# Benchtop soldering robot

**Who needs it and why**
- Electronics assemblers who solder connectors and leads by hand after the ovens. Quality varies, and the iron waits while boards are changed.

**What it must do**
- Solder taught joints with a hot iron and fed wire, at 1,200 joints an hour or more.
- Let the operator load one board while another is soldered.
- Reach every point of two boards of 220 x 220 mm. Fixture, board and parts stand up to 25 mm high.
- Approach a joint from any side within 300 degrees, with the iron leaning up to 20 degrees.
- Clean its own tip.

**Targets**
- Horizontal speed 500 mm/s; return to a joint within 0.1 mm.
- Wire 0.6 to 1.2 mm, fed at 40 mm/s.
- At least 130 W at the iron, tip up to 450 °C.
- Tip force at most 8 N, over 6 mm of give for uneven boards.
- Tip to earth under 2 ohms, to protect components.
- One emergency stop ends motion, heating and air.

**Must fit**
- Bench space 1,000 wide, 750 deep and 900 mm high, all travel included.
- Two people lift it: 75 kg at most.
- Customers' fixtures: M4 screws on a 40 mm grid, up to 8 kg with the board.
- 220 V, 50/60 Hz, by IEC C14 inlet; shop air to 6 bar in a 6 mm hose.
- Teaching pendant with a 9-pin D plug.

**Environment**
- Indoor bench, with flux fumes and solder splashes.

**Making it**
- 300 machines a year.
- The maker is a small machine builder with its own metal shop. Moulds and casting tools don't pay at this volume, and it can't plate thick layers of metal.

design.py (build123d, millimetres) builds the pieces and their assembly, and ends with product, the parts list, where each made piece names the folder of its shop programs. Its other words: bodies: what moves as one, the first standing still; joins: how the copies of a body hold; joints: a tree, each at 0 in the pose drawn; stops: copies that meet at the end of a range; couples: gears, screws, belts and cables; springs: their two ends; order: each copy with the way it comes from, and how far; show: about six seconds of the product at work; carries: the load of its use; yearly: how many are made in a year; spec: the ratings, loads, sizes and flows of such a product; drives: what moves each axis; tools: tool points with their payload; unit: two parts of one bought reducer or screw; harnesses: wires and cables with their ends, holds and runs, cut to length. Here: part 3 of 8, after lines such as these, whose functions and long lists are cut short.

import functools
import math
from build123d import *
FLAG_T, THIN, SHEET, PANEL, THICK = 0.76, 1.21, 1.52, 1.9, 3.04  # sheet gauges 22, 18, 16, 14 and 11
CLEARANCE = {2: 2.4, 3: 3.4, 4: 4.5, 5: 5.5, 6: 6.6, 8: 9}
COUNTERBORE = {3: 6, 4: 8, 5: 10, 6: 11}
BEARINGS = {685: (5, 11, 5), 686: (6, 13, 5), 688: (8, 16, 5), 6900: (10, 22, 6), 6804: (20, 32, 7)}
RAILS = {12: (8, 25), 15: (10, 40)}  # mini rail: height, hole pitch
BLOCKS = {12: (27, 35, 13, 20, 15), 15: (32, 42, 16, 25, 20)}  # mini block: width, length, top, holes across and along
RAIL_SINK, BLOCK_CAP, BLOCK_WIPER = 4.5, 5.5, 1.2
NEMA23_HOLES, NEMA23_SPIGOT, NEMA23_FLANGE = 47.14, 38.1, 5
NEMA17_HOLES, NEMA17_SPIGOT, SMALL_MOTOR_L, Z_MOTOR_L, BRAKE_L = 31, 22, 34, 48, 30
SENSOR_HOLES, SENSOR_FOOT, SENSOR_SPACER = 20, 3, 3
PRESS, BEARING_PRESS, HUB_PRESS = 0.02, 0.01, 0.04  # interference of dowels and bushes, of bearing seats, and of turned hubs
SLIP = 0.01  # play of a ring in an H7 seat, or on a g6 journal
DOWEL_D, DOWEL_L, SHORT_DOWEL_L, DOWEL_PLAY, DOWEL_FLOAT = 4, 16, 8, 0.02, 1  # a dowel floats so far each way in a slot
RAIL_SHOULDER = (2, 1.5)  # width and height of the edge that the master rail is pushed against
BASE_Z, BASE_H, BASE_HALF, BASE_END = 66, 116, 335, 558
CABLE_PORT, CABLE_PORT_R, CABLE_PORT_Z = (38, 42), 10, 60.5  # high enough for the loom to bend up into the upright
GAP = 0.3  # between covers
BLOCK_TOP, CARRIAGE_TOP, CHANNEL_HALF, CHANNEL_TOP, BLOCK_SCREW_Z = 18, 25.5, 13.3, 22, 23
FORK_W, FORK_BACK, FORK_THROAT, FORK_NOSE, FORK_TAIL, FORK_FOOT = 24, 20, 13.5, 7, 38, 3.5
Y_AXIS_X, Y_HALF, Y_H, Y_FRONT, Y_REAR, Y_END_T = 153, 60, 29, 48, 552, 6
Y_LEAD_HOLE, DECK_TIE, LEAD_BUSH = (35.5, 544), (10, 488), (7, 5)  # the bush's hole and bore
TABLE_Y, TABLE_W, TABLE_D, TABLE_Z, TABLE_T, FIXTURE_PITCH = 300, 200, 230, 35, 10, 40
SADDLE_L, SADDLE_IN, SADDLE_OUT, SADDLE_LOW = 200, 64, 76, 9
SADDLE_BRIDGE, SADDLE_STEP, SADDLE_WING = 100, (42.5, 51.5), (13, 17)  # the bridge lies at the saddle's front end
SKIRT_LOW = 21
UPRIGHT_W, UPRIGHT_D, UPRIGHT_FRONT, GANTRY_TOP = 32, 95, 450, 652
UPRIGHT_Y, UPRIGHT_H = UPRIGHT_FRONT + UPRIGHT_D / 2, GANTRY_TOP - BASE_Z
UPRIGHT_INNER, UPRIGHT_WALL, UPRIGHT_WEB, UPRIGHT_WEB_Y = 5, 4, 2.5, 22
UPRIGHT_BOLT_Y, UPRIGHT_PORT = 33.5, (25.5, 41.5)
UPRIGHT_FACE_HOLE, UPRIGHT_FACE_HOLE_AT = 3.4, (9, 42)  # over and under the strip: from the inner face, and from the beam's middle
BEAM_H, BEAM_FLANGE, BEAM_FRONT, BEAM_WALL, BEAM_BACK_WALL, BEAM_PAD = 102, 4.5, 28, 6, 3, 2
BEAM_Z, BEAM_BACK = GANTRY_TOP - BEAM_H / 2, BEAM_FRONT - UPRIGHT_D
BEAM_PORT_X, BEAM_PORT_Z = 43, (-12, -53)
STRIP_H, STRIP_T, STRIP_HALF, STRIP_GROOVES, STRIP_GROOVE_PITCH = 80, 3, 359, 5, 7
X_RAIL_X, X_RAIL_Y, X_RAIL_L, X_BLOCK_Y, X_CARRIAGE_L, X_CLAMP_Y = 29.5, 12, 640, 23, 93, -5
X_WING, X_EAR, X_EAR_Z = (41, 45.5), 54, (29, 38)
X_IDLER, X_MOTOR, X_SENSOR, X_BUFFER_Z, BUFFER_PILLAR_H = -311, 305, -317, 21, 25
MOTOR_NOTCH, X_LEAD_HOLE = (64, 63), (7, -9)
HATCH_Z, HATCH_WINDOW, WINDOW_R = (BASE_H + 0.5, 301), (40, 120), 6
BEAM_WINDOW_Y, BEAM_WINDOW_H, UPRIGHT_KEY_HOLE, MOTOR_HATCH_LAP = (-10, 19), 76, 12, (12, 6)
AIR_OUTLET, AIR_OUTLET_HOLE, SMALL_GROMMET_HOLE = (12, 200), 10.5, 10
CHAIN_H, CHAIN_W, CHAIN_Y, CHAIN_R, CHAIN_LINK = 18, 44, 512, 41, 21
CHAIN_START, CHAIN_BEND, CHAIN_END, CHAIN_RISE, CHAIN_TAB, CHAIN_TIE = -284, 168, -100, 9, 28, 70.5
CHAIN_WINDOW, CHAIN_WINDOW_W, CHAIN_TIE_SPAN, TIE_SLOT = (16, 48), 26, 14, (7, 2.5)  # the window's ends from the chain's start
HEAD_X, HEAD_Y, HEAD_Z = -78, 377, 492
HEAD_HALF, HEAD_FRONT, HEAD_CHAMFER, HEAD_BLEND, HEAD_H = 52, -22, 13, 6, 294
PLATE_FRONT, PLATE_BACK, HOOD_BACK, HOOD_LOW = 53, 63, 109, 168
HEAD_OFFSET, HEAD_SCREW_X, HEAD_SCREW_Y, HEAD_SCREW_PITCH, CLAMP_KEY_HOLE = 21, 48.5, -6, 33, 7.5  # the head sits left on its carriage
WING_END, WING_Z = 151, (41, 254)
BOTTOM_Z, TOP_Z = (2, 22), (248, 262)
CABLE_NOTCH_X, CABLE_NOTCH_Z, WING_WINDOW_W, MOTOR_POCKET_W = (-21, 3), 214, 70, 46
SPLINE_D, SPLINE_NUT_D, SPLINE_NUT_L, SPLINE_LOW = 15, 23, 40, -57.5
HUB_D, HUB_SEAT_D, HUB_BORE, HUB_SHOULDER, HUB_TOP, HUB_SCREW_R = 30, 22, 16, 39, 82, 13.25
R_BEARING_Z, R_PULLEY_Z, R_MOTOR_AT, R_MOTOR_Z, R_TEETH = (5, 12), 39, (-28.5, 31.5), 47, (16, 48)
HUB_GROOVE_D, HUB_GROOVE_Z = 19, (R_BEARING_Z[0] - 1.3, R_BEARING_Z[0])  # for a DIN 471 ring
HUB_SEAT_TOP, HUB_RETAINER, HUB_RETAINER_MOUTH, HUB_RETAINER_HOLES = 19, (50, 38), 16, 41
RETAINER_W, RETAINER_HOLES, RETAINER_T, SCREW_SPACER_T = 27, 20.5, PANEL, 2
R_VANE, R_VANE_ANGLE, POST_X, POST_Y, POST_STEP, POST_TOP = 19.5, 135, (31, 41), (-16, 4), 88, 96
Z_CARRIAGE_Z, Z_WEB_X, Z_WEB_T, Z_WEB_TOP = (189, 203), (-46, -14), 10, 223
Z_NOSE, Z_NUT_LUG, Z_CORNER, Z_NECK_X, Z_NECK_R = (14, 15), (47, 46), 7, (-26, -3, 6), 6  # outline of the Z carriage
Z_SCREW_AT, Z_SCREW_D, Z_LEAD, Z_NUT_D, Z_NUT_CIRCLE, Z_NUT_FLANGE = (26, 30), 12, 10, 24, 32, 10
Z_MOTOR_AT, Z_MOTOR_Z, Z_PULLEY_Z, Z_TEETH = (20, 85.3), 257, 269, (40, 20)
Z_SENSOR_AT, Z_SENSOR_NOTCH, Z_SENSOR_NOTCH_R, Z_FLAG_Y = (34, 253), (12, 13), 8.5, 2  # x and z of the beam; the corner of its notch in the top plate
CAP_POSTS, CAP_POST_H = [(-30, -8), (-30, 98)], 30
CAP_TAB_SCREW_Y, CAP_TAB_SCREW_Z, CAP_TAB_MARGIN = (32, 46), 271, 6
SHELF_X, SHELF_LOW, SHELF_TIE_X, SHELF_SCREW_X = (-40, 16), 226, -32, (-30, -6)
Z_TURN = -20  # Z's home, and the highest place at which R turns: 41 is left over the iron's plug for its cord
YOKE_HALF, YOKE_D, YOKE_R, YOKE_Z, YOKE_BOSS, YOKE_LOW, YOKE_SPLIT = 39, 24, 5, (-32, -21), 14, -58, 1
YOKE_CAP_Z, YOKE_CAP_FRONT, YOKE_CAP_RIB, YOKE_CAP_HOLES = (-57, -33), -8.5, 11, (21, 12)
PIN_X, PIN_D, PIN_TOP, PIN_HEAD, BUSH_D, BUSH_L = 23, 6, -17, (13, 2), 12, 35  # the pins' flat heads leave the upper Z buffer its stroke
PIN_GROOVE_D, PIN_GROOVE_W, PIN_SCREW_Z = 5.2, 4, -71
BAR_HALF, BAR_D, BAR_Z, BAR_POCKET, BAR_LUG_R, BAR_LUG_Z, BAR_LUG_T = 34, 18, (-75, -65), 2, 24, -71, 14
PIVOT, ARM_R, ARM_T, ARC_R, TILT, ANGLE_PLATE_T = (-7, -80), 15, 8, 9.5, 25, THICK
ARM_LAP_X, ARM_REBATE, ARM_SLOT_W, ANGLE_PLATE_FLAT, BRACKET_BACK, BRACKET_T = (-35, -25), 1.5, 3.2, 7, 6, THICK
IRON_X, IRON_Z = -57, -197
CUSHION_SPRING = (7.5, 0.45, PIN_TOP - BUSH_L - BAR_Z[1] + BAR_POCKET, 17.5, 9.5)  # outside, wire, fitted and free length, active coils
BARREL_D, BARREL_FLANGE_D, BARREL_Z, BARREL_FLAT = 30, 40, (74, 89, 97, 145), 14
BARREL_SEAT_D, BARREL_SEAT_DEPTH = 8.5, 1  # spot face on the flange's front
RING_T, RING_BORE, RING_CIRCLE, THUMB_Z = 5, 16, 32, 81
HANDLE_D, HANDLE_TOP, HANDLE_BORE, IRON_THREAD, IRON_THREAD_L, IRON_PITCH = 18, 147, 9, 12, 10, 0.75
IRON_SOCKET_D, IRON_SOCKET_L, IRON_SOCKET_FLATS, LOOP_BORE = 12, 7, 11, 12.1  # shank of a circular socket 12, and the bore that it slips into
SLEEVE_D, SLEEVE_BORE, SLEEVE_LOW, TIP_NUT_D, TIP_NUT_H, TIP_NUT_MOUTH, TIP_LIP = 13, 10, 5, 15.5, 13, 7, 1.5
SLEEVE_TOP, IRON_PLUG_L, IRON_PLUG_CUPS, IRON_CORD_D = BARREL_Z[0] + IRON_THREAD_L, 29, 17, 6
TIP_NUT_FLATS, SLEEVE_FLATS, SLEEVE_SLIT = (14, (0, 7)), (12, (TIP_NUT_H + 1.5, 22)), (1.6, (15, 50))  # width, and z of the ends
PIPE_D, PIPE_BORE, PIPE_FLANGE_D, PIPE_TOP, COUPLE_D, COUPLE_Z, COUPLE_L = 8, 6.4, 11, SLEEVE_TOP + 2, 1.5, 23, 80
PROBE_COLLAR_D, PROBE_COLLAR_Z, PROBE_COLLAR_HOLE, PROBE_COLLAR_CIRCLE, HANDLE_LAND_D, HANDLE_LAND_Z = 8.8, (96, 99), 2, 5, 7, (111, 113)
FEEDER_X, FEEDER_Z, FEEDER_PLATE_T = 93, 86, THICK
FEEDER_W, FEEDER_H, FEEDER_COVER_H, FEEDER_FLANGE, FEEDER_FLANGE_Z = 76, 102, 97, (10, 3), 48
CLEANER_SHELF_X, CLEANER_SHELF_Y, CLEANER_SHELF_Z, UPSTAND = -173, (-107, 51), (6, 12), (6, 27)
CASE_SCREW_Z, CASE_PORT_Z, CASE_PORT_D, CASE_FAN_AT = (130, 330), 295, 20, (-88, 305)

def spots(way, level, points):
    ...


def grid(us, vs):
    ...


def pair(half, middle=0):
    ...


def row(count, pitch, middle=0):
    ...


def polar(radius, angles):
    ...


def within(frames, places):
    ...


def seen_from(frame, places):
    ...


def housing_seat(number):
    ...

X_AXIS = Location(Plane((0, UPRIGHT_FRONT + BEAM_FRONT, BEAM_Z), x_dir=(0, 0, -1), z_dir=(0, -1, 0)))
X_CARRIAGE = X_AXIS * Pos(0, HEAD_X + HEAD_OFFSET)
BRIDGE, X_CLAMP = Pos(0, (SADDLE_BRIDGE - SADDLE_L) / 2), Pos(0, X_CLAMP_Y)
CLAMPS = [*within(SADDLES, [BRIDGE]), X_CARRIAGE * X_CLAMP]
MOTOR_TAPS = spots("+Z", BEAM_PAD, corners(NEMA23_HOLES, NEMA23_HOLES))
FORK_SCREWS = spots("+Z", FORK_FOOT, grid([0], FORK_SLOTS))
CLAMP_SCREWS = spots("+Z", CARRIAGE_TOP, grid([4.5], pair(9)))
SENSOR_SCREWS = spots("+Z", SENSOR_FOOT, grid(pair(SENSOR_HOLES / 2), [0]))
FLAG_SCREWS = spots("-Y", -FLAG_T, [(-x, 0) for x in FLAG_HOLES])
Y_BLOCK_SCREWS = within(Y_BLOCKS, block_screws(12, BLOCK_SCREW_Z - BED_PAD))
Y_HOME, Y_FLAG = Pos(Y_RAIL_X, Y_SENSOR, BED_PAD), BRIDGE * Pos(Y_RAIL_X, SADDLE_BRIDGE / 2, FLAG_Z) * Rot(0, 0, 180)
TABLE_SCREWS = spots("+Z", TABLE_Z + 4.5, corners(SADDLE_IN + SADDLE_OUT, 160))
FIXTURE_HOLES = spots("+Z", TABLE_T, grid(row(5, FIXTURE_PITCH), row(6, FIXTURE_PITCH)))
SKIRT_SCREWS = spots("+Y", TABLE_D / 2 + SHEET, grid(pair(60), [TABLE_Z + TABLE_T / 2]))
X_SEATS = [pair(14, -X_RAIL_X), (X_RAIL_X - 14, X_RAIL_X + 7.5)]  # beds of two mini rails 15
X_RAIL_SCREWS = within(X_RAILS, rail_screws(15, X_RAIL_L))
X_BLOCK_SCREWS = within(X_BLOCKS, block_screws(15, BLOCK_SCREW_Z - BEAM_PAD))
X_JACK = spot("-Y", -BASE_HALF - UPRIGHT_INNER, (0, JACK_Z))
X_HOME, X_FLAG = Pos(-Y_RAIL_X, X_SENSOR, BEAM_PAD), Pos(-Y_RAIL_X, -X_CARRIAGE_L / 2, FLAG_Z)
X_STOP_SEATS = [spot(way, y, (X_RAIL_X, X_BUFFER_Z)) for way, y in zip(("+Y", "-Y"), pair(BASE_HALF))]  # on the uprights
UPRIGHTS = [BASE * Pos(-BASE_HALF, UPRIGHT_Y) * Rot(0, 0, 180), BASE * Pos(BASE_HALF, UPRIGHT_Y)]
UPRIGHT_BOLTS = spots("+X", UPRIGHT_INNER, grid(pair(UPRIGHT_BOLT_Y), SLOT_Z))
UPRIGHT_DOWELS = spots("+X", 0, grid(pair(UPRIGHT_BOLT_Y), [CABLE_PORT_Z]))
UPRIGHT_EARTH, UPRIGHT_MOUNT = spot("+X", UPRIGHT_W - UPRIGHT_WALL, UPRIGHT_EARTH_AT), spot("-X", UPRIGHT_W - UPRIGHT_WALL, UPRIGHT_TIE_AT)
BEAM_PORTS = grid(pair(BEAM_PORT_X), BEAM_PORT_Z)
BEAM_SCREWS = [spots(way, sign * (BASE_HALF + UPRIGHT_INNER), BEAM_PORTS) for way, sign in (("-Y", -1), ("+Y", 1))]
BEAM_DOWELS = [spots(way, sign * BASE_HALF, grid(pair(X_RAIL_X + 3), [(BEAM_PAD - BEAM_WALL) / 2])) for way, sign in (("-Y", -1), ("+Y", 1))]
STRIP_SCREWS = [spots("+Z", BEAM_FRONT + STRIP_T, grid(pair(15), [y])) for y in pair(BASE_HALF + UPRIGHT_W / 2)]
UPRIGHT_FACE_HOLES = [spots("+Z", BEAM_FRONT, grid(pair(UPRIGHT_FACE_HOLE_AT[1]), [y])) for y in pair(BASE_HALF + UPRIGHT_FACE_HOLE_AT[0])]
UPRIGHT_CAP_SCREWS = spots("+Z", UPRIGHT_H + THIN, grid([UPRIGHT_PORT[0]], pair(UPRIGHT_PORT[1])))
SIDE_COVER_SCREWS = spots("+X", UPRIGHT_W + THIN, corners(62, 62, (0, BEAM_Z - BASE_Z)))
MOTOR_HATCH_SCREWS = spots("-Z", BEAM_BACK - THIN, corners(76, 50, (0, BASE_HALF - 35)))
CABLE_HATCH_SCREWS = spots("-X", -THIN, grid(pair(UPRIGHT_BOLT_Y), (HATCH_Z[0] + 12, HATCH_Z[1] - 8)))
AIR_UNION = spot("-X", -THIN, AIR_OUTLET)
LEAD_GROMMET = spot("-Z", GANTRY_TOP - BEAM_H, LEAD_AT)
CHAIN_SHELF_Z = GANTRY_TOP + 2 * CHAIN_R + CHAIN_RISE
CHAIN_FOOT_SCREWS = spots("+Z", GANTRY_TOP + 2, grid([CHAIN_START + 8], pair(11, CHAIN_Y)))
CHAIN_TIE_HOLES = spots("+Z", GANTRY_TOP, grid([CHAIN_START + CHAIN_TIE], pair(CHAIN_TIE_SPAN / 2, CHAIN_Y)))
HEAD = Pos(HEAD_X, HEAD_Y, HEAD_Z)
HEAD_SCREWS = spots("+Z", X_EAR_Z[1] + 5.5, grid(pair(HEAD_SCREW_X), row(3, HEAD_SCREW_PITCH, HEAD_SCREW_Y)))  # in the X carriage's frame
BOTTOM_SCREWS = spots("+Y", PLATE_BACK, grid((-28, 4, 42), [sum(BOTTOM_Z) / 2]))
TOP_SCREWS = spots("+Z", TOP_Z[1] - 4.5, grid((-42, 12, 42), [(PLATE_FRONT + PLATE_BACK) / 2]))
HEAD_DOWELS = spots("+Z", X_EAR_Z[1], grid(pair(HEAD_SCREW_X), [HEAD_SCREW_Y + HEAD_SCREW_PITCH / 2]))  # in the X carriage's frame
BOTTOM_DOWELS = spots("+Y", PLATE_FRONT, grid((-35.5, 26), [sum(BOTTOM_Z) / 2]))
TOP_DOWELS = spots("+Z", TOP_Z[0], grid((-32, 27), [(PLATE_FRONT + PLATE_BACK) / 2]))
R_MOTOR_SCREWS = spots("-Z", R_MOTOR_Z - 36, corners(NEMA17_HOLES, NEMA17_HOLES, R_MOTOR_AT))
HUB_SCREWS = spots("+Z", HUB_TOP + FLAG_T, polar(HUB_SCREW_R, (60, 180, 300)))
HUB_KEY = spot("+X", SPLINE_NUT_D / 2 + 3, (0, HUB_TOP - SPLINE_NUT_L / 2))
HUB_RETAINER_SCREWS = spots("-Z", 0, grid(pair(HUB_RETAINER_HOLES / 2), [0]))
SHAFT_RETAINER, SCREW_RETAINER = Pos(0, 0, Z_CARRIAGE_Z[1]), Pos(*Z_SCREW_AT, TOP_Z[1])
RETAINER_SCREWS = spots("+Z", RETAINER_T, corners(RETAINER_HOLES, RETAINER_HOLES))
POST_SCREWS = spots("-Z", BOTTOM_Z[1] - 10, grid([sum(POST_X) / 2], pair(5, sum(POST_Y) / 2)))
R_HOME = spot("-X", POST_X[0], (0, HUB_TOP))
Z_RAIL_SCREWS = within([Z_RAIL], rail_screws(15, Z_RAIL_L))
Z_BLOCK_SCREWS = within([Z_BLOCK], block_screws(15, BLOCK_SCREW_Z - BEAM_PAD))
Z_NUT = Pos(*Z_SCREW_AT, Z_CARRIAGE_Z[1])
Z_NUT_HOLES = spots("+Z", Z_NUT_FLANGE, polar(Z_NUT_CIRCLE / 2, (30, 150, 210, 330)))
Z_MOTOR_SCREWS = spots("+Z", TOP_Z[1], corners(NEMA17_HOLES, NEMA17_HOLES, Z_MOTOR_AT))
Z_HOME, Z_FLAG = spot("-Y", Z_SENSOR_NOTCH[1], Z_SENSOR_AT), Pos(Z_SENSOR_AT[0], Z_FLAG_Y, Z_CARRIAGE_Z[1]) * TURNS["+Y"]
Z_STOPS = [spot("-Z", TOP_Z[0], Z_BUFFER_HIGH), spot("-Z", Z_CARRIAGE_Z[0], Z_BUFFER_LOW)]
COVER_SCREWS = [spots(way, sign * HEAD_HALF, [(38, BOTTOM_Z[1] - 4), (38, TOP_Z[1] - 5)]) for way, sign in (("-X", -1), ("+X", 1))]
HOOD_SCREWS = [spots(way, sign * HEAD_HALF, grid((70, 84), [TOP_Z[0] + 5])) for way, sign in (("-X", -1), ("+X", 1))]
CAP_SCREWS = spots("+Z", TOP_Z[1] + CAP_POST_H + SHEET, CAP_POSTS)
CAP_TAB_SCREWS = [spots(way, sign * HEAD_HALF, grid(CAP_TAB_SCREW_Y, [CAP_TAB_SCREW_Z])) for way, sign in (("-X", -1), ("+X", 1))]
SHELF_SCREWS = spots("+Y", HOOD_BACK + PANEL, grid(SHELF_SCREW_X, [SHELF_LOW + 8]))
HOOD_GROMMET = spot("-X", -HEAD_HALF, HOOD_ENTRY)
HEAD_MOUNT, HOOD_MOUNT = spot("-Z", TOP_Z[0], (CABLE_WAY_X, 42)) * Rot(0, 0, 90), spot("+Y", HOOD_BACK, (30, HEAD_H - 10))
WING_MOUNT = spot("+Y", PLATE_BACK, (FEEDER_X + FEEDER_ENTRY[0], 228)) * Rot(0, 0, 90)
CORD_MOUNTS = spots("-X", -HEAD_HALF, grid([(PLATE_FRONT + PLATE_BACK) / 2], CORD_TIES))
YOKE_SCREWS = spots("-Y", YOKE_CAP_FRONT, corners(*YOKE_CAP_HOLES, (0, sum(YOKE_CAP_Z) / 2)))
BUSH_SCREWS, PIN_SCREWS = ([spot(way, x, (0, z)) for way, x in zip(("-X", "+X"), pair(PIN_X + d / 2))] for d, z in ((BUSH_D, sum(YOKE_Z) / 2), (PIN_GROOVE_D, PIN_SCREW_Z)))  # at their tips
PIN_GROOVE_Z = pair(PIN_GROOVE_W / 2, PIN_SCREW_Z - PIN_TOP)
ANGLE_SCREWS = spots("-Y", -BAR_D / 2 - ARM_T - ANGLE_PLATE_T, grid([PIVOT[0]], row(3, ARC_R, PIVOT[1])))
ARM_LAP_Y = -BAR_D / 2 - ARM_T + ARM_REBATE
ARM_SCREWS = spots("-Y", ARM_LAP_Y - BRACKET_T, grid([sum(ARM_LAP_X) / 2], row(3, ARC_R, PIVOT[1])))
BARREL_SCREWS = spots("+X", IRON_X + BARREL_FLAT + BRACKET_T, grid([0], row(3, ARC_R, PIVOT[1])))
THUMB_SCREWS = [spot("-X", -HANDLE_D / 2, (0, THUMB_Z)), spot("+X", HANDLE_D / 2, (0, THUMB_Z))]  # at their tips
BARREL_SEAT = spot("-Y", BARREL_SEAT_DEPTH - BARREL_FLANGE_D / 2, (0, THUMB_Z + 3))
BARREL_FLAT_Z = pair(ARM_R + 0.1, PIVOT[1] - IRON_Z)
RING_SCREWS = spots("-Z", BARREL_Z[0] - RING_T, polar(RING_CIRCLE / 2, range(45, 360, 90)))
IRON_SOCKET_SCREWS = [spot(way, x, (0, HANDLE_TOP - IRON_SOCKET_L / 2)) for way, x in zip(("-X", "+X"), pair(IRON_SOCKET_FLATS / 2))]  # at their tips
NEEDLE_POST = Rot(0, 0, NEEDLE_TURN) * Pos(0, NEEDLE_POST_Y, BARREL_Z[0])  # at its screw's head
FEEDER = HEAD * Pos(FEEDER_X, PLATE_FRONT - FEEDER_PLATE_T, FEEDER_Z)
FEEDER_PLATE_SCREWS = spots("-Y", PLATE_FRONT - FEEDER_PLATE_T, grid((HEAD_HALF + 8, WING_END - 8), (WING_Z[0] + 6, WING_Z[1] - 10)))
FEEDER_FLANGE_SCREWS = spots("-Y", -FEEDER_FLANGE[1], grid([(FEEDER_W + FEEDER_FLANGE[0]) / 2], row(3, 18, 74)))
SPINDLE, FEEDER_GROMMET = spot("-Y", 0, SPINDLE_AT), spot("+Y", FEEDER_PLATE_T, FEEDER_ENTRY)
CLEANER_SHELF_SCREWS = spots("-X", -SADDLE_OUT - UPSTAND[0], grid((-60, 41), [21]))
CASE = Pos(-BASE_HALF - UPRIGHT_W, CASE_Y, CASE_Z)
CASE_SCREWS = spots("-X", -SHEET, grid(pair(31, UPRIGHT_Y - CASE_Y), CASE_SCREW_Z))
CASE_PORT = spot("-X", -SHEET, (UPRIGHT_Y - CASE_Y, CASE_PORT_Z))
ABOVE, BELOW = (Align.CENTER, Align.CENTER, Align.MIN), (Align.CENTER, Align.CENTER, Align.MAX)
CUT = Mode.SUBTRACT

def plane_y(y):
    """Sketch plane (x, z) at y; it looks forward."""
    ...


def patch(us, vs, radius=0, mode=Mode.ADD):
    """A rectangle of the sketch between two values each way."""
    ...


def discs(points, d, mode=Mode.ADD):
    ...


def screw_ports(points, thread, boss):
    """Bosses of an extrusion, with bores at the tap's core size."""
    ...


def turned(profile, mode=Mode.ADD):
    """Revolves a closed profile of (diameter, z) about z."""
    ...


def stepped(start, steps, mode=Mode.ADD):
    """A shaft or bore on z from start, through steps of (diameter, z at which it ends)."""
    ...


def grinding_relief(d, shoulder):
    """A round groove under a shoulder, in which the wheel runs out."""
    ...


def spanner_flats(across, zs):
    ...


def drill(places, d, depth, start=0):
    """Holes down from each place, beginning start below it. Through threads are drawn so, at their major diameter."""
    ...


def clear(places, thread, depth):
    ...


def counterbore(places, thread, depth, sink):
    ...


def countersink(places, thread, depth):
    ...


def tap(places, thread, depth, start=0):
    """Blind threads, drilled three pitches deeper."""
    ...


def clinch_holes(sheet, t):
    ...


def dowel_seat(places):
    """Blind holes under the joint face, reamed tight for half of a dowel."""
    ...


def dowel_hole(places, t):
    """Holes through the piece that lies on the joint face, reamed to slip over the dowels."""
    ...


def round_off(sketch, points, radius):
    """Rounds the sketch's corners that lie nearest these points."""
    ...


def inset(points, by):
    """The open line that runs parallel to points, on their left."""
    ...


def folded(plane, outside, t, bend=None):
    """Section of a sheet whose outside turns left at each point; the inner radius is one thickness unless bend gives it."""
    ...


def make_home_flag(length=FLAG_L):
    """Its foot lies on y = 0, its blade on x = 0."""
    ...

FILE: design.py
def make_saddle():
    """The bridge lies on four mini blocks 12 under the cover; its wings pass the slits and carry the table's two bearers."""
    with BuildPart() as part:
        with BuildSketch(Plane.XZ):
            patch((0, SADDLE_STEP[1]), (BLOCK_TOP, CARRIAGE_TOP))
            patch(SADDLE_STEP, (SADDLE_WING[0], BLOCK_TOP))
            patch((SADDLE_STEP[0], SADDLE_IN), SADDLE_WING)
            patch((SADDLE_IN, SADDLE_OUT), (SADDLE_LOW, TABLE_Z))
            patch((0, CHANNEL_HALF), (BLOCK_TOP, CHANNEL_TOP), mode=CUT)
            mirror(about=Plane.YZ)
        extrude(amount=SADDLE_L / 2, both=True)
        with BuildSketch(BRIDGE):
            patch(pair(SADDLE_IN), (SADDLE_BRIDGE / 2, SADDLE_L), 6)
        extrude(amount=TABLE_Z, mode=CUT)
        counterbore(Y_BLOCK_SCREWS, 3, BLOCK_SCREW_Z - BLOCK_TOP, CARRIAGE_TOP - BLOCK_SCREW_Z)
        countersink(within([BRIDGE], CLAMP_SCREWS), 3, CARRIAGE_TOP - CHANNEL_TOP)
        tap(within([Y_FLAG], FLAG_SCREWS), 3, 7, FLAG_T)
        tap(TABLE_SCREWS, 5, 10, 4.5)
        drill(CLEANER_SHELF_SCREWS, 4, SADDLE_OUT - SADDLE_IN, UPSTAND[0])
    return part.part


def make_table():
    at = Pos(0, 0, TABLE_Z)
    with BuildPart() as part:
        with BuildSketch():
            RectangleRounded(TABLE_W, TABLE_D, 2)
        extrude(amount=TABLE_T)
        drill(FIXTURE_HOLES, 4, TABLE_T)  # M4 for fixtures
        counterbore(seen_from(at, TABLE_SCREWS), 5, TABLE_T, TABLE_T)
        tap(seen_from(at, SKIRT_SCREWS), 3, 6, SHEET)
    return part.part


def make_table_skirt():
    with BuildPart() as part:
        with BuildSketch(plane_y(SHEET)):
            patch(pair(TABLE_W / 2), (SKIRT_LOW, TABLE_Z + TABLE_T), 1)
            patch(pair(Y_HALF + 2), (0, Y_H + 1.5), 2, CUT)
        extrude(amount=SHEET)
        clear(seen_from(Pos(0, TABLE_D / 2), SKIRT_SCREWS), 3, SHEET)
    return part.part


# ---- Gantry
def upright(side):
    """side: 0 left, 1 right."""
    beam = [UPRIGHTS[side].inverse() * X_AXIS]
    beam_screws, back = within(beam, BEAM_SCREWS[side]), 2 * side - 1
    with BuildPart() as part:
        with BuildSketch():
            patch((0, UPRIGHT_W), pair(UPRIGHT_D / 2), 1)
            patch((UPRIGHT_INNER, UPRIGHT_W - UPRIGHT_WALL), pair(UPRIGHT_D / 2 - UPRIGHT_WALL), 1, CUT)
            for y in pair(UPRIGHT_WEB_Y):
                patch((0, UPRIGHT_W), pair(UPRIGHT_WEB / 2, y))
                patch(pair(1.2, UPRIGHT_W), pair(3, y), 0.5, CUT)
            screw_ports(grid([UPRIGHT_PORT[0]], pair(UPRIGHT_PORT[1])), 4, 8)
        extrude(amount=UPRIGHT_H)
        with BuildSketch(Plane.YZ), Locations((0, CABLE_PORT_Z)):
            RectangleRounded(*CABLE_PORT, CABLE_PORT_R)
        extrude(amount=UPRIGHT_INNER, mode=CUT)
        with BuildSketch(Plane.YZ):  # cables into the beam
            patch([y * back for y in BEAM_WINDOW_Y], pair(BEAM_WINDOW_H / 2, BEAM_Z - BASE_Z), WINDOW_R)
        extrude(amount=UPRIGHT_W, mode=CUT)
        clear(UPRIGHT_BOLTS, 6, UPRIGHT_INNER)
        drill(UPRIGHT_BOLTS, UPRIGHT_KEY_HOLE, UPRIGHT_W, -UPRIGHT_W)
        clear(beam_screws, 5, UPRIGHT_INNER)
        drill(beam_screws, COUNTERBORE[5], UPRIGHT_W, -UPRIGHT_W)
        dowel_hole(within(beam, BEAM_DOWELS[side]) + UPRIGHT_DOWELS, UPRIGHT_INNER)
        drill(within(beam, BEAM_DOWELS[side]), CLEARANCE[5], UPRIGHT_WALL, -UPRIGHT_W)  # for the drift
        drill(within(beam, STRIP_SCREWS[side]), 4, UPRIGHT_WALL, STRIP_T)
        drill(within(beam, UPRIGHT_FACE_HOLES[side]), UPRIGHT_FACE_HOLE, UPRIGHT_WALL)
        drill(within(beam, [X_STOP_SEATS[side]]), 4, UPRIGHT_INNER)
        drill(UPRIGHT_CAP_SCREWS, 4, 10, THIN)
        drill(SIDE_COVER_SCREWS, 3, UPRIGHT_WALL, THIN)
    return part.part


def make_right_upright():
    return upright(1)


def make_left_upright():
    jack = seen_from(UPRIGHTS[0], [X_AXIS * X_JACK])
    with BuildPart() as part:
        add(upright(0))
        with BuildSketch(Plane.YZ), Locations((0, sum(HATCH_Z) / 2)):
            RectangleRounded(*HATCH_WINDOW, WINDOW_R)
        extrude(amount=UPRIGHT_INNER, mode=CUT)
        counterbore(jack, 4, UPRIGHT_INNER, UPRIGHT_W)
        drill(CABLE_HATCH_SCREWS, 3, UPRIGHT_INNER, THIN)
        drill(seen_from(UPRIGHTS[0], within([CASE], CASE_SCREWS)), 4, UPRIGHT_WALL, SHEET)
        drill(seen_from(UPRIGHTS[0], [CASE * CASE_PORT]), CASE_PORT_D + 5, UPRIGHT_WALL, SHEET)
        drill([UPRIGHT_EARTH], 4, UPRIGHT_WALL, -UPRIGHT_WALL)
        drill([UPRIGHT_MOUNT], 3, UPRIGHT_WALL)
    return part.part


def make_upright_cap():
    with BuildPart() as part:
        with BuildSketch():
            patch((0, UPRIGHT_W + THIN), pair(UPRIGHT_D / 2), 1)
        extrude(amount=THIN)
        clear(seen_from(Pos(0, 0, UPRIGHT_H), UPRIGHT_CAP_SCREWS), 4, THIN)
    return part.part


def make_side_cover():
    with BuildPart() as part:
        with BuildSketch(Plane.YZ):
            RectangleRounded(UPRIGHT_D, BEAM_H, 1)
        extrude(amount=THIN)
        clear(seen_from(Pos(UPRIGHT_W, 0, BEAM_Z - BASE_Z), SIDE_COVER_SCREWS), 3, THIN)
    return part.part


def make_cable_hatch():
    with BuildPart() as part:
        with BuildSketch(Plane.YZ):
            patch(pair(UPRIGHT_D / 2), HATCH_Z, 2)
        extrude(amount=-THIN)
        clear(CABLE_HATCH_SCREWS, 3, THIN)
        drill([AIR_UNION], AIR_OUTLET_HOLE, THIN)
    return part.part


def make_beam():
    inner = BEAM_H / 2 - BEAM_FLANGE
    with BuildPart() as part:
        with BuildSketch(Plane.XZ) as section:
            patch(pair(BEAM_H / 2), (BEAM_BACK, BEAM_FRONT), 1)
            patch(pair(inner), (0, BEAM_FRONT), mode=CUT)
            patch(pair(inner), (BEAM_BACK + BEAM_BACK_WALL, -BEAM_WALL), 1, CUT)
            for seat in X_SEATS:
                patch(seat, (0, BEAM_PAD))
            patch((X_SEATS[1][1], X_SEATS[1][1] + RAIL_SHOULDER[0]), (0, BEAM_PAD + RAIL_SHOULDER[1]))
            for x, z in BEAM_PORTS:
                patch((x, math.copysign(inner, x)), pair(5, z))
            for x in pair(BEAM_PORT_X):
                patch(pair(5, x), (BEAM_PORT_Z[0], -BEAM_WALL))
            screw_ports(BEAM_PORTS, 5, 10)
            round_off(section, grid(pair(inner), (BEAM_PORT_Z[0] - 5, *pair(5, BEAM_PORT_Z[1]))) + grid(pair(BEAM_PORT_X - 5), [-BEAM_WALL]), 1)
        extrude(amount=BASE_HALF, both=True)
        with BuildSketch(Plane.XY.offset(BEAM_BACK)):  # the motor goes in here
            patch(pair(MOTOR_NOTCH[0] / 2), pair(MOTOR_NOTCH[1], BASE_HALF), 4)
        extrude(amount=BEAM_BACK_WALL, mode=CUT)
        with BuildSketch(*seen_from(X_AXIS, [Pos(CHAIN_START + sum(CHAIN_WINDOW) / 2, CHAIN_Y, GANTRY_TOP)])):  # cables into the chain
            RectangleRounded(CHAIN_WINDOW[1] - CHAIN_WINDOW[0], CHAIN_WINDOW_W, WINDOW_R)
        extrude(amount=-BEAM_FLANGE, mode=CUT)
        drill([Pos(0, X_MOTOR, BEAM_PAD)], NEMA23_SPIGOT + 0.1, BEAM_PAD + BEAM_WALL)  # NEMA 23 mount
        drill(within([Pos(0, X_MOTOR)], MOTOR_TAPS) + within([Pos(0, X_IDLER)], FORK_SCREWS), 4, FORK_FOOT + BEAM_WALL)
        drill(X_RAIL_SCREWS, 3, BEAM_PAD + BEAM_WALL, RAILS[15][0] - RAIL_SINK)
        drill(within([X_HOME], SENSOR_SCREWS), 3, BEAM_PAD + BEAM_WALL, SENSOR_FOOT)
        drill([X_HOME * Pos(*X_LEAD_HOLE)], LEAD_BUSH[0], BEAM_PAD + BEAM_WALL)  # the sensor's lead
        drill(seen_from(X_AXIS, CHAIN_TIE_HOLES), 5, BEAM_FLANGE)
        drill(seen_from(X_AXIS, CHAIN_FOOT_SCREWS), 4, BEAM_FLANGE, 2)
        drill(MOTOR_HATCH_SCREWS, 3, BEAM_BACK_WALL, THIN)
        drill(BEAM_SCREWS[0] + BEAM_SCREWS[1], 5, 18, UPRIGHT_INNER)
        dowel_seat(BEAM_DOWELS[0] + BEAM_DOWELS[1])
        drill(seen_from(X_AXIS, [LEAD_GROMMET]), SMALL_GROMMET_HOLE, BEAM_FLANGE)
    return part.part


def make_beam_strip():
    with BuildPart() as part:
        with BuildSketch(Plane.XZ) as section:
            patch(pair(STRIP_H / 2), (0, STRIP_T))
            fillet(section.vertices().group_by(Axis.Y)[-1], 2)
            discs(grid(row(STRIP_GROOVES, STRIP_GROOVE_PITCH), [STRIP_T + 0.7]), 2, CUT)
        extrude(amount=STRIP_HALF, both=True)
        clear(seen_from(Pos(0, 0, BEAM_FRONT), STRIP_SCREWS[0] + STRIP_SCREWS[1]), 4, STRIP_T)
    return part.part


def make_motor_hatch():
    with BuildPart() as part:
        with BuildSketch():
            patch(pair(MOTOR_NOTCH[0] / 2 + MOTOR_HATCH_LAP[0]), (-MOTOR_NOTCH[1] - MOTOR_HATCH_LAP[1], 0), 2)
        extrude(amount=-THIN)
        clear(seen_from(Pos(0, BASE_HALF, BEAM_BACK), MOTOR_HATCH_SCREWS), 3, THIN)
    return part.part


def make_x_carriage():
    """It lies on four mini blocks 15; its wings pass over and under the beam strip."""
    with BuildPart() as part:
        with BuildSketch(Plane.XZ):
            patch((0, X_WING[1]), (BLOCK_TOP, CARRIAGE_TOP))
            patch(X_WING, (BLOCK_TOP, X_EAR_Z[1]))
            patch((X_WING[0], X_EAR), X_EAR_Z)
            patch((0, CHANNEL_HALF), (BLOCK_TOP, CHANNEL_TOP), mode=CUT)
            mirror(about=Plane.YZ)
        extrude(amount=X_CARRIAGE_L / 2, both=True)
        counterbore(X_BLOCK_SCREWS, 3, BLOCK_SCREW_Z - BLOCK_TOP, X_EAR_Z[1] - BLOCK_SCREW_Z)
        countersink(within([X_CLAMP], CLAMP_SCREWS), 3, CARRIAGE_TOP - CHANNEL_TOP)
        tap(within([X_FLAG], FLAG_SCREWS), 3, 6, FLAG_T)
        drill(HEAD_SCREWS, 4, 15)
        drill(HEAD_DOWELS, DOWEL_D - PRESS, X_EAR_Z[1] - X_EAR_Z[0])
    return part.part


# ---- Head
def head_outline(back):
    """Outside of the head cover, from its left rear edge round to its right."""
    flat, side = HEAD_HALF - HEAD_CHAMFER, HEAD_FRONT + HEAD_CHAMFER
    return [(-HEAD_HALF, back), (-HEAD_HALF, side), (-flat, HEAD_FRONT), (flat, HEAD_FRONT), (HEAD_HALF, side), (HEAD_HALF, back)]


def head_deck(back, zs):
    """A plate that fills the head cover."""
    with BuildSketch(Plane.XY.offset(zs[0])) as outline:
        points = inset(head_outline(back), SHEET)
        Polygon(*points, align=None)
        round_off(outline, points[1:-1], HEAD_BLEND + 1)
        round_off(outline, [points[0], points[-1]], 3)
    extrude(outline.sketch, zs[1] - zs[0])

def make_head_plate():
    t = PLATE_BACK - PLATE_FRONT
    with BuildPart() as part:
        with BuildSketch(plane_y(PLATE_BACK)) as outline:
            patch(pair(HEAD_HALF), (0, TOP_Z[0]))
            patch((HEAD_HALF, WING_END), (WING_Z[0], TOP_Z[0]))
            round_off(outline, [(HEAD_HALF, WING_Z[0])], 3.5)  # the cutter's radius
            patch(CABLE_NOTCH_X, (CABLE_NOTCH_Z, TOP_Z[0] + WINDOW_R), WINDOW_R, CUT)  # cables from the hood
            patch(pair(WING_WINDOW_W / 2, FEEDER_X), (FEEDER_Z + 2, FEEDER_Z + FEEDER_H), WINDOW_R, CUT)  # behind the feeder
        extrude(amount=t)
        counterbore(seen_from(HEAD, within([X_CARRIAGE], HEAD_SCREWS)), 4, t, t)
        clear(BOTTOM_SCREWS, 4, t)
        dowel_hole(BOTTOM_DOWELS + seen_from(HEAD, within([X_CARRIAGE], HEAD_DOWELS)), t)
        dowel_seat(TOP_DOWELS)
        tap(TOP_SCREWS, 4, 12, 9.5)
        tap([*CORD_MOUNTS, WING_MOUNT], 3, 6)
        drill(Z_RAIL_SCREWS + FEEDER_PLATE_SCREWS, 3, 2 * t)
        drill(seen_from(HEAD, within([FEEDER], FEEDER_FLANGE_SCREWS)), 4, 2 * t)
        drill(seen_from(HEAD, within(CLAMPS[2:], CLAMP_SCREWS)), CLAMP_KEY_HOLE, 3 * t, -3 * t)  # the X belt's clamp is undone through these
        drill(seen_from(HEAD, [FEEDER * SPINDLE]), 6, t, FEEDER_PLATE_T)
    return part.part


def make_bottom_block():
    t, seat, (_, tail_d, tail_width) = BOTTOM_Z[1] - BOTTOM_Z[0], BEARINGS[6804][1] + SLIP, BEARINGS[686]
    with BuildPart() as part:
        head_deck(PLATE_FRONT, BOTTOM_Z)
        stepped(BOTTOM_Z[0], [(seat, HUB_SEAT_TOP), (round(seat) - 3, BOTTOM_Z[1])], CUT)  # seat for two 6804
        tap(HUB_RETAINER_SCREWS, 3, 10, BOTTOM_Z[0])
        drill([Pos(*Z_SCREW_AT, BOTTOM_Z[1])], tail_d + SLIP, tail_width + 1)  # a 686 floats in here
        drill([Pos(*Z_SCREW_AT, BOTTOM_Z[1])], tail_d - 3, t)
        drill(R_MOTOR_SCREWS, 4.2, t)  # play to tension the belt
        drill(R_MOTOR_SCREWS, 7, t, -t)
        counterbore(POST_SCREWS, 3, t, t)
        tap(BOTTOM_SCREWS, 4, 12, PLATE_BACK - PLATE_FRONT)
        dowel_seat(BOTTOM_DOWELS)
        tap([side[0] for side in COVER_SCREWS], 3, 6, SHEET)
    return part.part


def make_top_plate():
    t, (seat, width) = TOP_Z[1] - TOP_Z[0], housing_seat(688)
    with BuildPart() as part:
        head_deck(HOOD_BACK - SHEET - GAP, TOP_Z)
        with BuildSketch(Plane.XY.offset(TOP_Z[0])):
            patch(pair(MOTOR_POCKET_W / 2, Z_MOTOR_AT[0]), (PLATE_BACK, HOOD_BACK + 5), 4)
        extrude(amount=Z_MOTOR_Z - TOP_Z[0], mode=CUT)
        with BuildSketch(Plane.XY.offset(TOP_Z[0])):  # the home sensor stands on this notch's rear wall
            patch((Z_SENSOR_NOTCH[0], 2 * HEAD_HALF), (2 * HEAD_FRONT, Z_SENSOR_NOTCH[1]), Z_SENSOR_NOTCH_R)
        extrude(amount=t, mode=CUT)
        drill([Pos(*Z_MOTOR_AT, TOP_Z[1])], NEMA17_SPIGOT + 1, t)  # NEMA 17 mount, with play to tension the belt
        drill(Z_MOTOR_SCREWS, 4, t)
        drill([SCREW_RETAINER], round(seat) - 2, t)
        drill([SCREW_RETAINER], seat, 2 * width)  # seat for two 688
        drill(within([SCREW_RETAINER], RETAINER_SCREWS), 3, t, RETAINER_T)
        counterbore(TOP_SCREWS, 4, t, t)
        dowel_hole(TOP_DOWELS, t)
        drill([*spots("+Z", TOP_Z[1], CAP_POSTS), HEAD_MOUNT], 3, t)
        tap(within([Z_HOME], SENSOR_SCREWS), 3, 5, SENSOR_FOOT)
        drill(Z_STOPS[:1], 4, t)
        tap([side[1] for side in COVER_SCREWS] + HOOD_SCREWS[0] + HOOD_SCREWS[1], 3, 8, SHEET)
    return part.part


def make_hub_retainer():
    """Its spigot holds the outer rings of the hub's bearings, and its floor covers the hub"""
    seat = BEARINGS[6804][1]
    with BuildPart() as part:
        with BuildSketch():
            SlotOverall(*HUB_RETAINER)
        extrude(amount=BOTTOM_Z[0])
        stepped(BOTTOM_Z[0], [(seat - 0.2, R_BEARING_Z[0])])
        stepped(0, [(HUB_RETAINER_MOUTH, BOTTOM_Z[0] - 0.5), (seat - 3, R_BEARING_Z[0])], CUT)
        countersink(HUB_RETAINER_SCREWS, 3, BOTTOM_Z[0])
    return part.part


def retainer(bore):
    """A plate that holds a bearing's outer ring in its seat"""
    with BuildPart() as part:
        with BuildSketch():
            RectangleRounded(RETAINER_W, RETAINER_W, 3)
            Circle(bore / 2, mode=CUT)
        extrude(amount=RETAINER_T)
        clear(RETAINER_SCREWS, 3, RETAINER_T)
    return part.part


def make_shaft_retainer():
    return retainer(BEARINGS[6900][1] - 2.5)


def make_screw_retainer():
    return retainer(BEARINGS[688][1] - 2)


def make_r_hub():
    bore, low = BEARINGS[6804][0], R_BEARING_Z[0]
    with BuildPart() as part:
        stepped(low - 2.5, [(bore, HUB_GROOVE_Z[0]), (HUB_GROOVE_D, low), (bore, HUB_SEAT_TOP), (HUB_SEAT_D, HUB_SHOULDER), (HUB_D, HUB_TOP)])
        stepped(low - 2.5, [(HUB_BORE, HUB_TOP - SPLINE_NUT_L), (SPLINE_NUT_D, HUB_TOP)], CUT)
        drill([HUB_KEY], 3, 5, -1)
        tap(HUB_SCREWS, 2, 6, FLAG_T)
    return part.part


def make_r_flag():
    """Its vane darkens the sensor on one whole side of home, so that R knows which way home lies. It also keeps the spline nut in the hub."""
    with BuildPart() as part:
        with BuildSketch():
            Circle(R_VANE)
            Polygon((0, 0), *polar(2 * R_VANE, (-R_VANE_ANGLE, -R_VANE_ANGLE / 2, 0)), align=None, mode=Mode.INTERSECT)
            Circle(HUB_D / 2 + 0.5)
            Circle(HUB_BORE / 2 + 1, mode=CUT)
        extrude(amount=FLAG_T)
        clear(seen_from(Pos(0, 0, HUB_TOP), HUB_SCREWS), 2, FLAG_T)
    return part.part


def make_z_flag():
    """Its blade passes through the sensor and darkens it from home to the top. Z so stops at home when it seeks, with room for the iron's cord at any turn of R;
    R is held at its own home while the sensor is dark"""
    return make_home_flag(Z_SENSOR_AT[1] - Z_TURN - Z_CARRIAGE_Z[1])


def make_sensor_post():
    with BuildPart() as part:
        with BuildSketch(Plane.YZ.offset(POST_X[0])):
            patch(POST_Y, (BOTTOM_Z[1], POST_STEP))  # the lower Z buffer lands on this step
            patch(pair(POST_Y[1]), (POST_STEP, POST_TOP))
        extrude(amount=POST_X[1] - POST_X[0])
        drill(within([R_HOME], SENSOR_SCREWS), 3, POST_X[1] - POST_X[0], SENSOR_FOOT)
        tap(POST_SCREWS, 3, 8, 10)
    return part.part


def make_z_carriage():
    (low, top), (seat, width), back = Z_CARRIAGE_Z, housing_seat(6900), PLATE_FRONT - BLOCKS[15][2]
    with BuildPart() as part:
        with BuildSketch(Plane.XY.offset(low)) as outline:
            (left, half), (right, rear) = Z_NOSE, Z_NUT_LUG
            hollows = [(Z_NECK_X[1], back), (Z_NECK_X[0], back - Z_WEB_T), (-left, half)]
            Polygon((-left, -half), (right - Z_CORNER, -half), (right, Z_CORNER - half), (right, rear), (Z_NECK_X[2], rear), hollows[0],
                    (Z_WEB_X[0], back), (Z_WEB_X[0], back - Z_WEB_T), *hollows[1:], align=None)
            round_off(outline, hollows, Z_NECK_R)
        extrude(amount=top - low)
        with BuildSketch(plane_y(back)):  # web on a mini block 15
            patch(Z_WEB_X, (low, Z_WEB_TOP))
        extrude(amount=Z_WEB_T)
        stepped(low, [(round(seat) - 3, top - 2 * width), (seat, top)], CUT)  # seat for two 6900
        tap(within([SHAFT_RETAINER], RETAINER_SCREWS), 3, 10, RETAINER_T)
        drill([Z_NUT], Z_NUT_D, top - low)
        drill(within([Z_NUT], Z_NUT_HOLES), 4, top - low, Z_NUT_FLANGE)
        counterbore(Z_BLOCK_SCREWS, 3, Z_WEB_T / 2, 2 * Z_WEB_T)
        tap(within([Z_FLAG], FLAG_SCREWS), 3, 7, FLAG_T)
        tap(Z_STOPS[1:], 4, 6)
    return part.part


def make_head_cover():
    with BuildPart() as part:
        extrude(folded(Plane.XY, head_outline(PLATE_FRONT), SHEET, HEAD_BLEND), HEAD_H)
        clear(COVER_SCREWS[0] + COVER_SCREWS[1] + CAP_TAB_SCREWS[0] + CAP_TAB_SCREWS[1], 3, SHEET)
    return part.part


def make_hood():
    outside = [(HEAD_HALF, PLATE_FRONT + GAP), (HEAD_HALF, HOOD_BACK), (-HEAD_HALF, HOOD_BACK), (-HEAD_HALF, PLATE_FRONT + GAP)]
    with BuildPart() as part:
        extrude(folded(Plane.XY.offset(HOOD_LOW), outside, SHEET), HEAD_H - HOOD_LOW)
        with BuildSketch(Plane.YZ):  # notch for the head plate
            patch((PLATE_FRONT, PLATE_BACK + GAP), (HOOD_LOW, TOP_Z[0] + GAP))
        extrude(amount=HEAD_HALF, both=True, mode=CUT)
        clear(HOOD_SCREWS[0] + HOOD_SCREWS[1], 3, SHEET)
        clinch_holes("Hood", SHEET)
        drill([HOOD_GROMMET], CASE_PORT_D, SHEET)
    return part.part


def make_head_cap():
    """A tab at each side is screwed to the cover."""
    low, side = TOP_Z[1] + CAP_POST_H, HEAD_HALF - SHEET
    front, back, foot = CAP_TAB_SCREW_Y[0] - CAP_TAB_MARGIN, CAP_TAB_SCREW_Y[1] + CAP_TAB_MARGIN, CAP_TAB_SCREW_Z - CAP_TAB_MARGIN
    with BuildPart() as part:
        with BuildSketch(Plane.XY.offset(low)) as outline:
            points = inset(head_outline(HOOD_BACK - SHEET - GAP), SHEET + GAP)
            Polygon(*points, align=None)
            round_off(outline, points[1:-1], HEAD_BLEND - GAP)
            round_off(outline, [points[0], points[-1]], 2)
            for x in pair(side):  # bend reliefs
                patch(pair(3 * SHEET, x), (front - SHEET, back + SHEET), mode=CUT)
        extrude(amount=SHEET)
        extrude(folded(plane_y(back), [(side, foot), (side, low + SHEET), (-side, low + SHEET), (-side, foot)], SHEET), back - front)
        clear(CAP_SCREWS, 3, SHEET)
        clinch_holes("Head cap", SHEET)
    return part.part


def make_chain_shelf():
    top = CHAIN_SHELF_Z - HEAD_Z
    outside = [(CHAIN_Y - HEAD_Y + CHAIN_W / 2, top), (HOOD_BACK, top), (HOOD_BACK, SHELF_LOW)]
    with BuildPart() as part:
        extrude(folded(Plane.YZ.offset(SHELF_X[0]), outside, PANEL), SHELF_X[1] - SHELF_X[0])
        clear(SHELF_SCREWS, 3, PANEL)
        clinch_holes("Chain shelf", PANEL)
        with BuildSketch(Plane.XY.offset(top)), Locations(*grid([SHELF_TIE_X], pair(CHAIN_TIE_SPAN / 2, CHAIN_Y - HEAD_Y))):  # for a cable tie
            SlotOverall(*TIE_SLOT)
        extrude(amount=-PANEL, mode=CUT)
    return part.part


# ---- Iron holder
def make_yoke():
    with BuildPart() as part:
        with BuildSketch(Plane.XY.offset(YOKE_Z[0])):
            RectangleRounded(2 * YOKE_HALF, YOKE_D, YOKE_R)
        extrude(amount=YOKE_Z[1] - YOKE_Z[0])
        with BuildSketch(Plane.XY.offset(YOKE_LOW)):  # rear half of the split clamp
            patch(pair(YOKE_BOSS), (YOKE_SPLIT / 2, YOKE_D / 2))
        extrude(amount=YOKE_Z[0] - YOKE_LOW)
        with BuildSketch(Plane.XY.offset(YOKE_LOW)):  # seats of the spline shaft and of two LM6L bushes
            Circle(SPLINE_D / 2)
            discs(grid(pair(PIN_X), [0]), BUSH_D + SLIP)
        extrude(amount=YOKE_Z[1] - YOKE_LOW, mode=CUT)
        drill(YOKE_SCREWS, 3, YOKE_D)
        drill(BUSH_SCREWS, 4, BUSH_D, 1 - BUSH_D)
    return part.part


def make_yoke_cap():
    """Front half of the split clamp on the spline shaft."""
    with BuildPart() as part:
        with BuildSketch(Plane.XY.offset(YOKE_CAP_Z[0])):
            patch(pair(YOKE_BOSS), (YOKE_CAP_FRONT, -YOKE_SPLIT / 2))
            patch(pair(YOKE_CAP_RIB / 2), (-YOKE_D / 2, YOKE_CAP_FRONT))
            Circle(SPLINE_D / 2, mode=CUT)
        extrude(amount=YOKE_CAP_Z[1] - YOKE_CAP_Z[0])
        clear(YOKE_SCREWS, 3, YOKE_D / 2)
    return part.part


def make_cushion_pin():
    """z = 0 is the face under its head. A set screw in its groove holds it in the cushion bar."""
    d = PIN_D - SLIP  # rod for an LM6L bush
    with BuildPart() as part:
        stepped(BAR_Z[0] - PIN_TOP, [(d, PIN_GROOVE_Z[0]), (PIN_GROOVE_D, PIN_GROOVE_Z[1]), (d, 0), PIN_HEAD])
        grinding_relief(d, 0)
    return part.part


def coil_spring(outside, wire, length):
    """The room that a spring's coils take as fitted"""
    with BuildPart() as part:
        Cylinder(outside / 2, length, align=ABOVE)
        Cylinder(outside / 2 - wire, length, align=ABOVE, mode=CUT)
    return part.part


def make_cushion_spring():
    return coil_spring(*CUSHION_SPRING[:3])


def make_cushion_bar():
    pins = spots("+Z", BAR_Z[1], grid(pair(PIN_X), [0]))
    with BuildPart() as part:
        with BuildSketch(plane_y(-BAR_D / 2)) as lug:
            discs([(0, BAR_LUG_Z)], 2 * BAR_LUG_R)
            patch(pair(BAR_HALF), (BAR_Z[0], 0))
            round_off(lug, grid(pair(BAR_LUG_R), [BAR_Z[0]]), 3)  # the cutter's radius
            patch(pair(BAR_HALF), (BAR_Z[0], 0), mode=CUT)
        extrude(amount=-BAR_LUG_T)
        with BuildSketch(Plane.XY.offset(BAR_Z[0])):
            RectangleRounded(2 * BAR_HALF, BAR_D, 3)
        extrude(amount=BAR_Z[1] - BAR_Z[0])
        drill(pins, CUSHION_SPRING[0] + 0.5, BAR_POCKET)
        drill(pins, PIN_D, BAR_LUG_R)
        drill(PIN_SCREWS, 4, BUSH_D, 1 - BUSH_D)
        drill(ANGLE_SCREWS, 3, BAR_D, ARM_T + ANGLE_PLATE_T)
    return part.part


def make_angle_arm():
    with BuildPart() as part:
        with BuildSketch(plane_y(-BAR_D / 2)):
            patch((ARM_LAP_X[0], PIVOT[0]), pair(ARM_R, PIVOT[1]))
            discs([PIVOT], 2 * ARM_R)
            discs([PIVOT], ARM_SLOT_W, CUT)
            for angle in (90, 270):
                with BuildLine(mode=Mode.PRIVATE):
                    arc = CenterArc(PIVOT, ARC_R, angle - TILT, TILT)
                SlotArc(arc, ARM_SLOT_W, mode=CUT)
        extrude(amount=ARM_T)
        with BuildSketch(plane_y(ARM_LAP_Y)):  # its shoulder squares the barrel bracket
            patch(ARM_LAP_X, pair(ARM_R, PIVOT[1]))
        extrude(amount=ARM_REBATE, mode=CUT)
        drill(ARM_SCREWS, 3, ARM_T, BRACKET_T)
    return part.part


def make_barrel_bracket():
    """Stainless steel, which keeps the iron's heat from the ball bushes."""
    foot, front = IRON_X + BARREL_FLAT, ARM_LAP_Y - BRACKET_T
    with BuildPart() as part:
        extrude(folded(Plane.XY.offset(PIVOT[1]), [(foot, BRACKET_BACK), (foot, front), (ARM_LAP_X[1], front)], BRACKET_T), ARM_R, both=True)
        clear(ARM_SCREWS + BARREL_SCREWS, 3, BRACKET_T)
    return part.part


def make_angle_plate():
    with BuildPart() as part:
        with BuildSketch():
            Circle(ARM_R)
            patch((-ARM_R, -ANGLE_PLATE_FLAT), pair(ARM_R), mode=CUT)
            discs(grid([0], row(3, ARC_R)), CLEARANCE[3], CUT)
        extrude(amount=ANGLE_PLATE_T)
    return part.part


def make_barrel():
    low, flange, cone, top = BARREL_Z
    with BuildPart() as part:
        turned([(HANDLE_D, low), (BARREL_FLANGE_D, low), (BARREL_FLANGE_D, flange), (BARREL_D, cone), (BARREL_D, top - 1.5), (BARREL_D - 3, top), (HANDLE_D, top)])
        with BuildSketch(Plane.YZ.offset(BARREL_FLAT)):
            patch(pair(BARREL_D / 2), BARREL_FLAT_Z)
        extrude(amount=BARREL_D / 2, mode=CUT)
        drill(seen_from(Pos(IRON_X, 0, IRON_Z), BARREL_SCREWS), 3, BARREL_FLAT)
        drill(THUMB_SCREWS, 4, BARREL_D / 2, 1 - BARREL_D / 2)
        tap(RING_SCREWS, 3, 7, RING_T)
        drill([BARREL_SEAT], BARREL_SEAT_D, 2 * BARREL_SEAT_DEPTH, -2 * BARREL_SEAT_DEPTH)
        tap([BARREL_SEAT], 4, 6)
    return part.part


def make_barrel_ring():
    """z = 0 is its upper face."""
    with BuildPart() as part:
        turned([(RING_BORE, 0), (BARREL_FLANGE_D, 0), (BARREL_FLANGE_D, 1 - RING_T), (BARREL_FLANGE_D - 2, -RING_T), (RING_BORE, -RING_T)])
        clear(seen_from(Pos(0, 0, BARREL_Z[0]), RING_SCREWS), 3, RING_T)
        countersink(seen_from(Pos(0, 0, BARREL_Z[0]), [NEEDLE_POST]), 3, RING_T)
    return part.part


# ---- Iron
def make_iron_handle():
    """Aluminium, which passes the sleeve's heat on to the barrel. The probe's spring bears on the land in its bore. Over the land lies the wires' service loop:
    the socket is soldered outside, pushed in without turning, and held by two set screws on its flats"""
    with BuildPart() as part:
        stepped(BARREL_Z[0], [(HANDLE_D - 0.1, HANDLE_TOP)])
        stepped(BARREL_Z[0], [(IRON_THREAD, PIPE_TOP), (HANDLE_BORE, HANDLE_LAND_Z[0]), (HANDLE_LAND_D, HANDLE_LAND_Z[1]), (LOOP_BORE, HANDLE_TOP)], CUT)
        drill(IRON_SOCKET_SCREWS, 3, HANDLE_D / 2, -HANDLE_D / 2)
    return part.part


def make_iron_sleeve():
    """The whole coil lies above the nut, along the slit at the sleeve's back, so that no closed ring stands round it"""
    width, (low, high) = SLEEVE_SLIT
    with BuildPart() as part:
        stepped(SLEEVE_LOW, [(IRON_THREAD, TIP_NUT_H + 1.5), (SLEEVE_D, BARREL_Z[0] - 1.5), (IRON_THREAD, SLEEVE_TOP)])
        stepped(SLEEVE_LOW, [(SLEEVE_BORE, SLEEVE_TOP)], CUT)
        spanner_flats(*SLEEVE_FLATS)
        with BuildSketch(plane_y(SLEEVE_D)), Locations((0, (low + high) / 2)):
            SlotOverall(high - low, width, rotation=90)
        extrude(amount=SLEEVE_D, mode=CUT)
    return part.part


def make_tip_nut():
    with BuildPart() as part:
        turned([(0, 0), (TIP_NUT_D - 3, 0), (TIP_NUT_D, 1.5), (TIP_NUT_D, TIP_NUT_H - 0.5), (TIP_NUT_D - 1, TIP_NUT_H), (0, TIP_NUT_H)])
        stepped(0, [(TIP_NUT_MOUTH, TIP_LIP), (SLEEVE_BORE, TIP_LIP + 1), (IRON_THREAD, TIP_NUT_H)], CUT)
        spanner_flats(*TIP_NUT_FLATS)
    return part.part
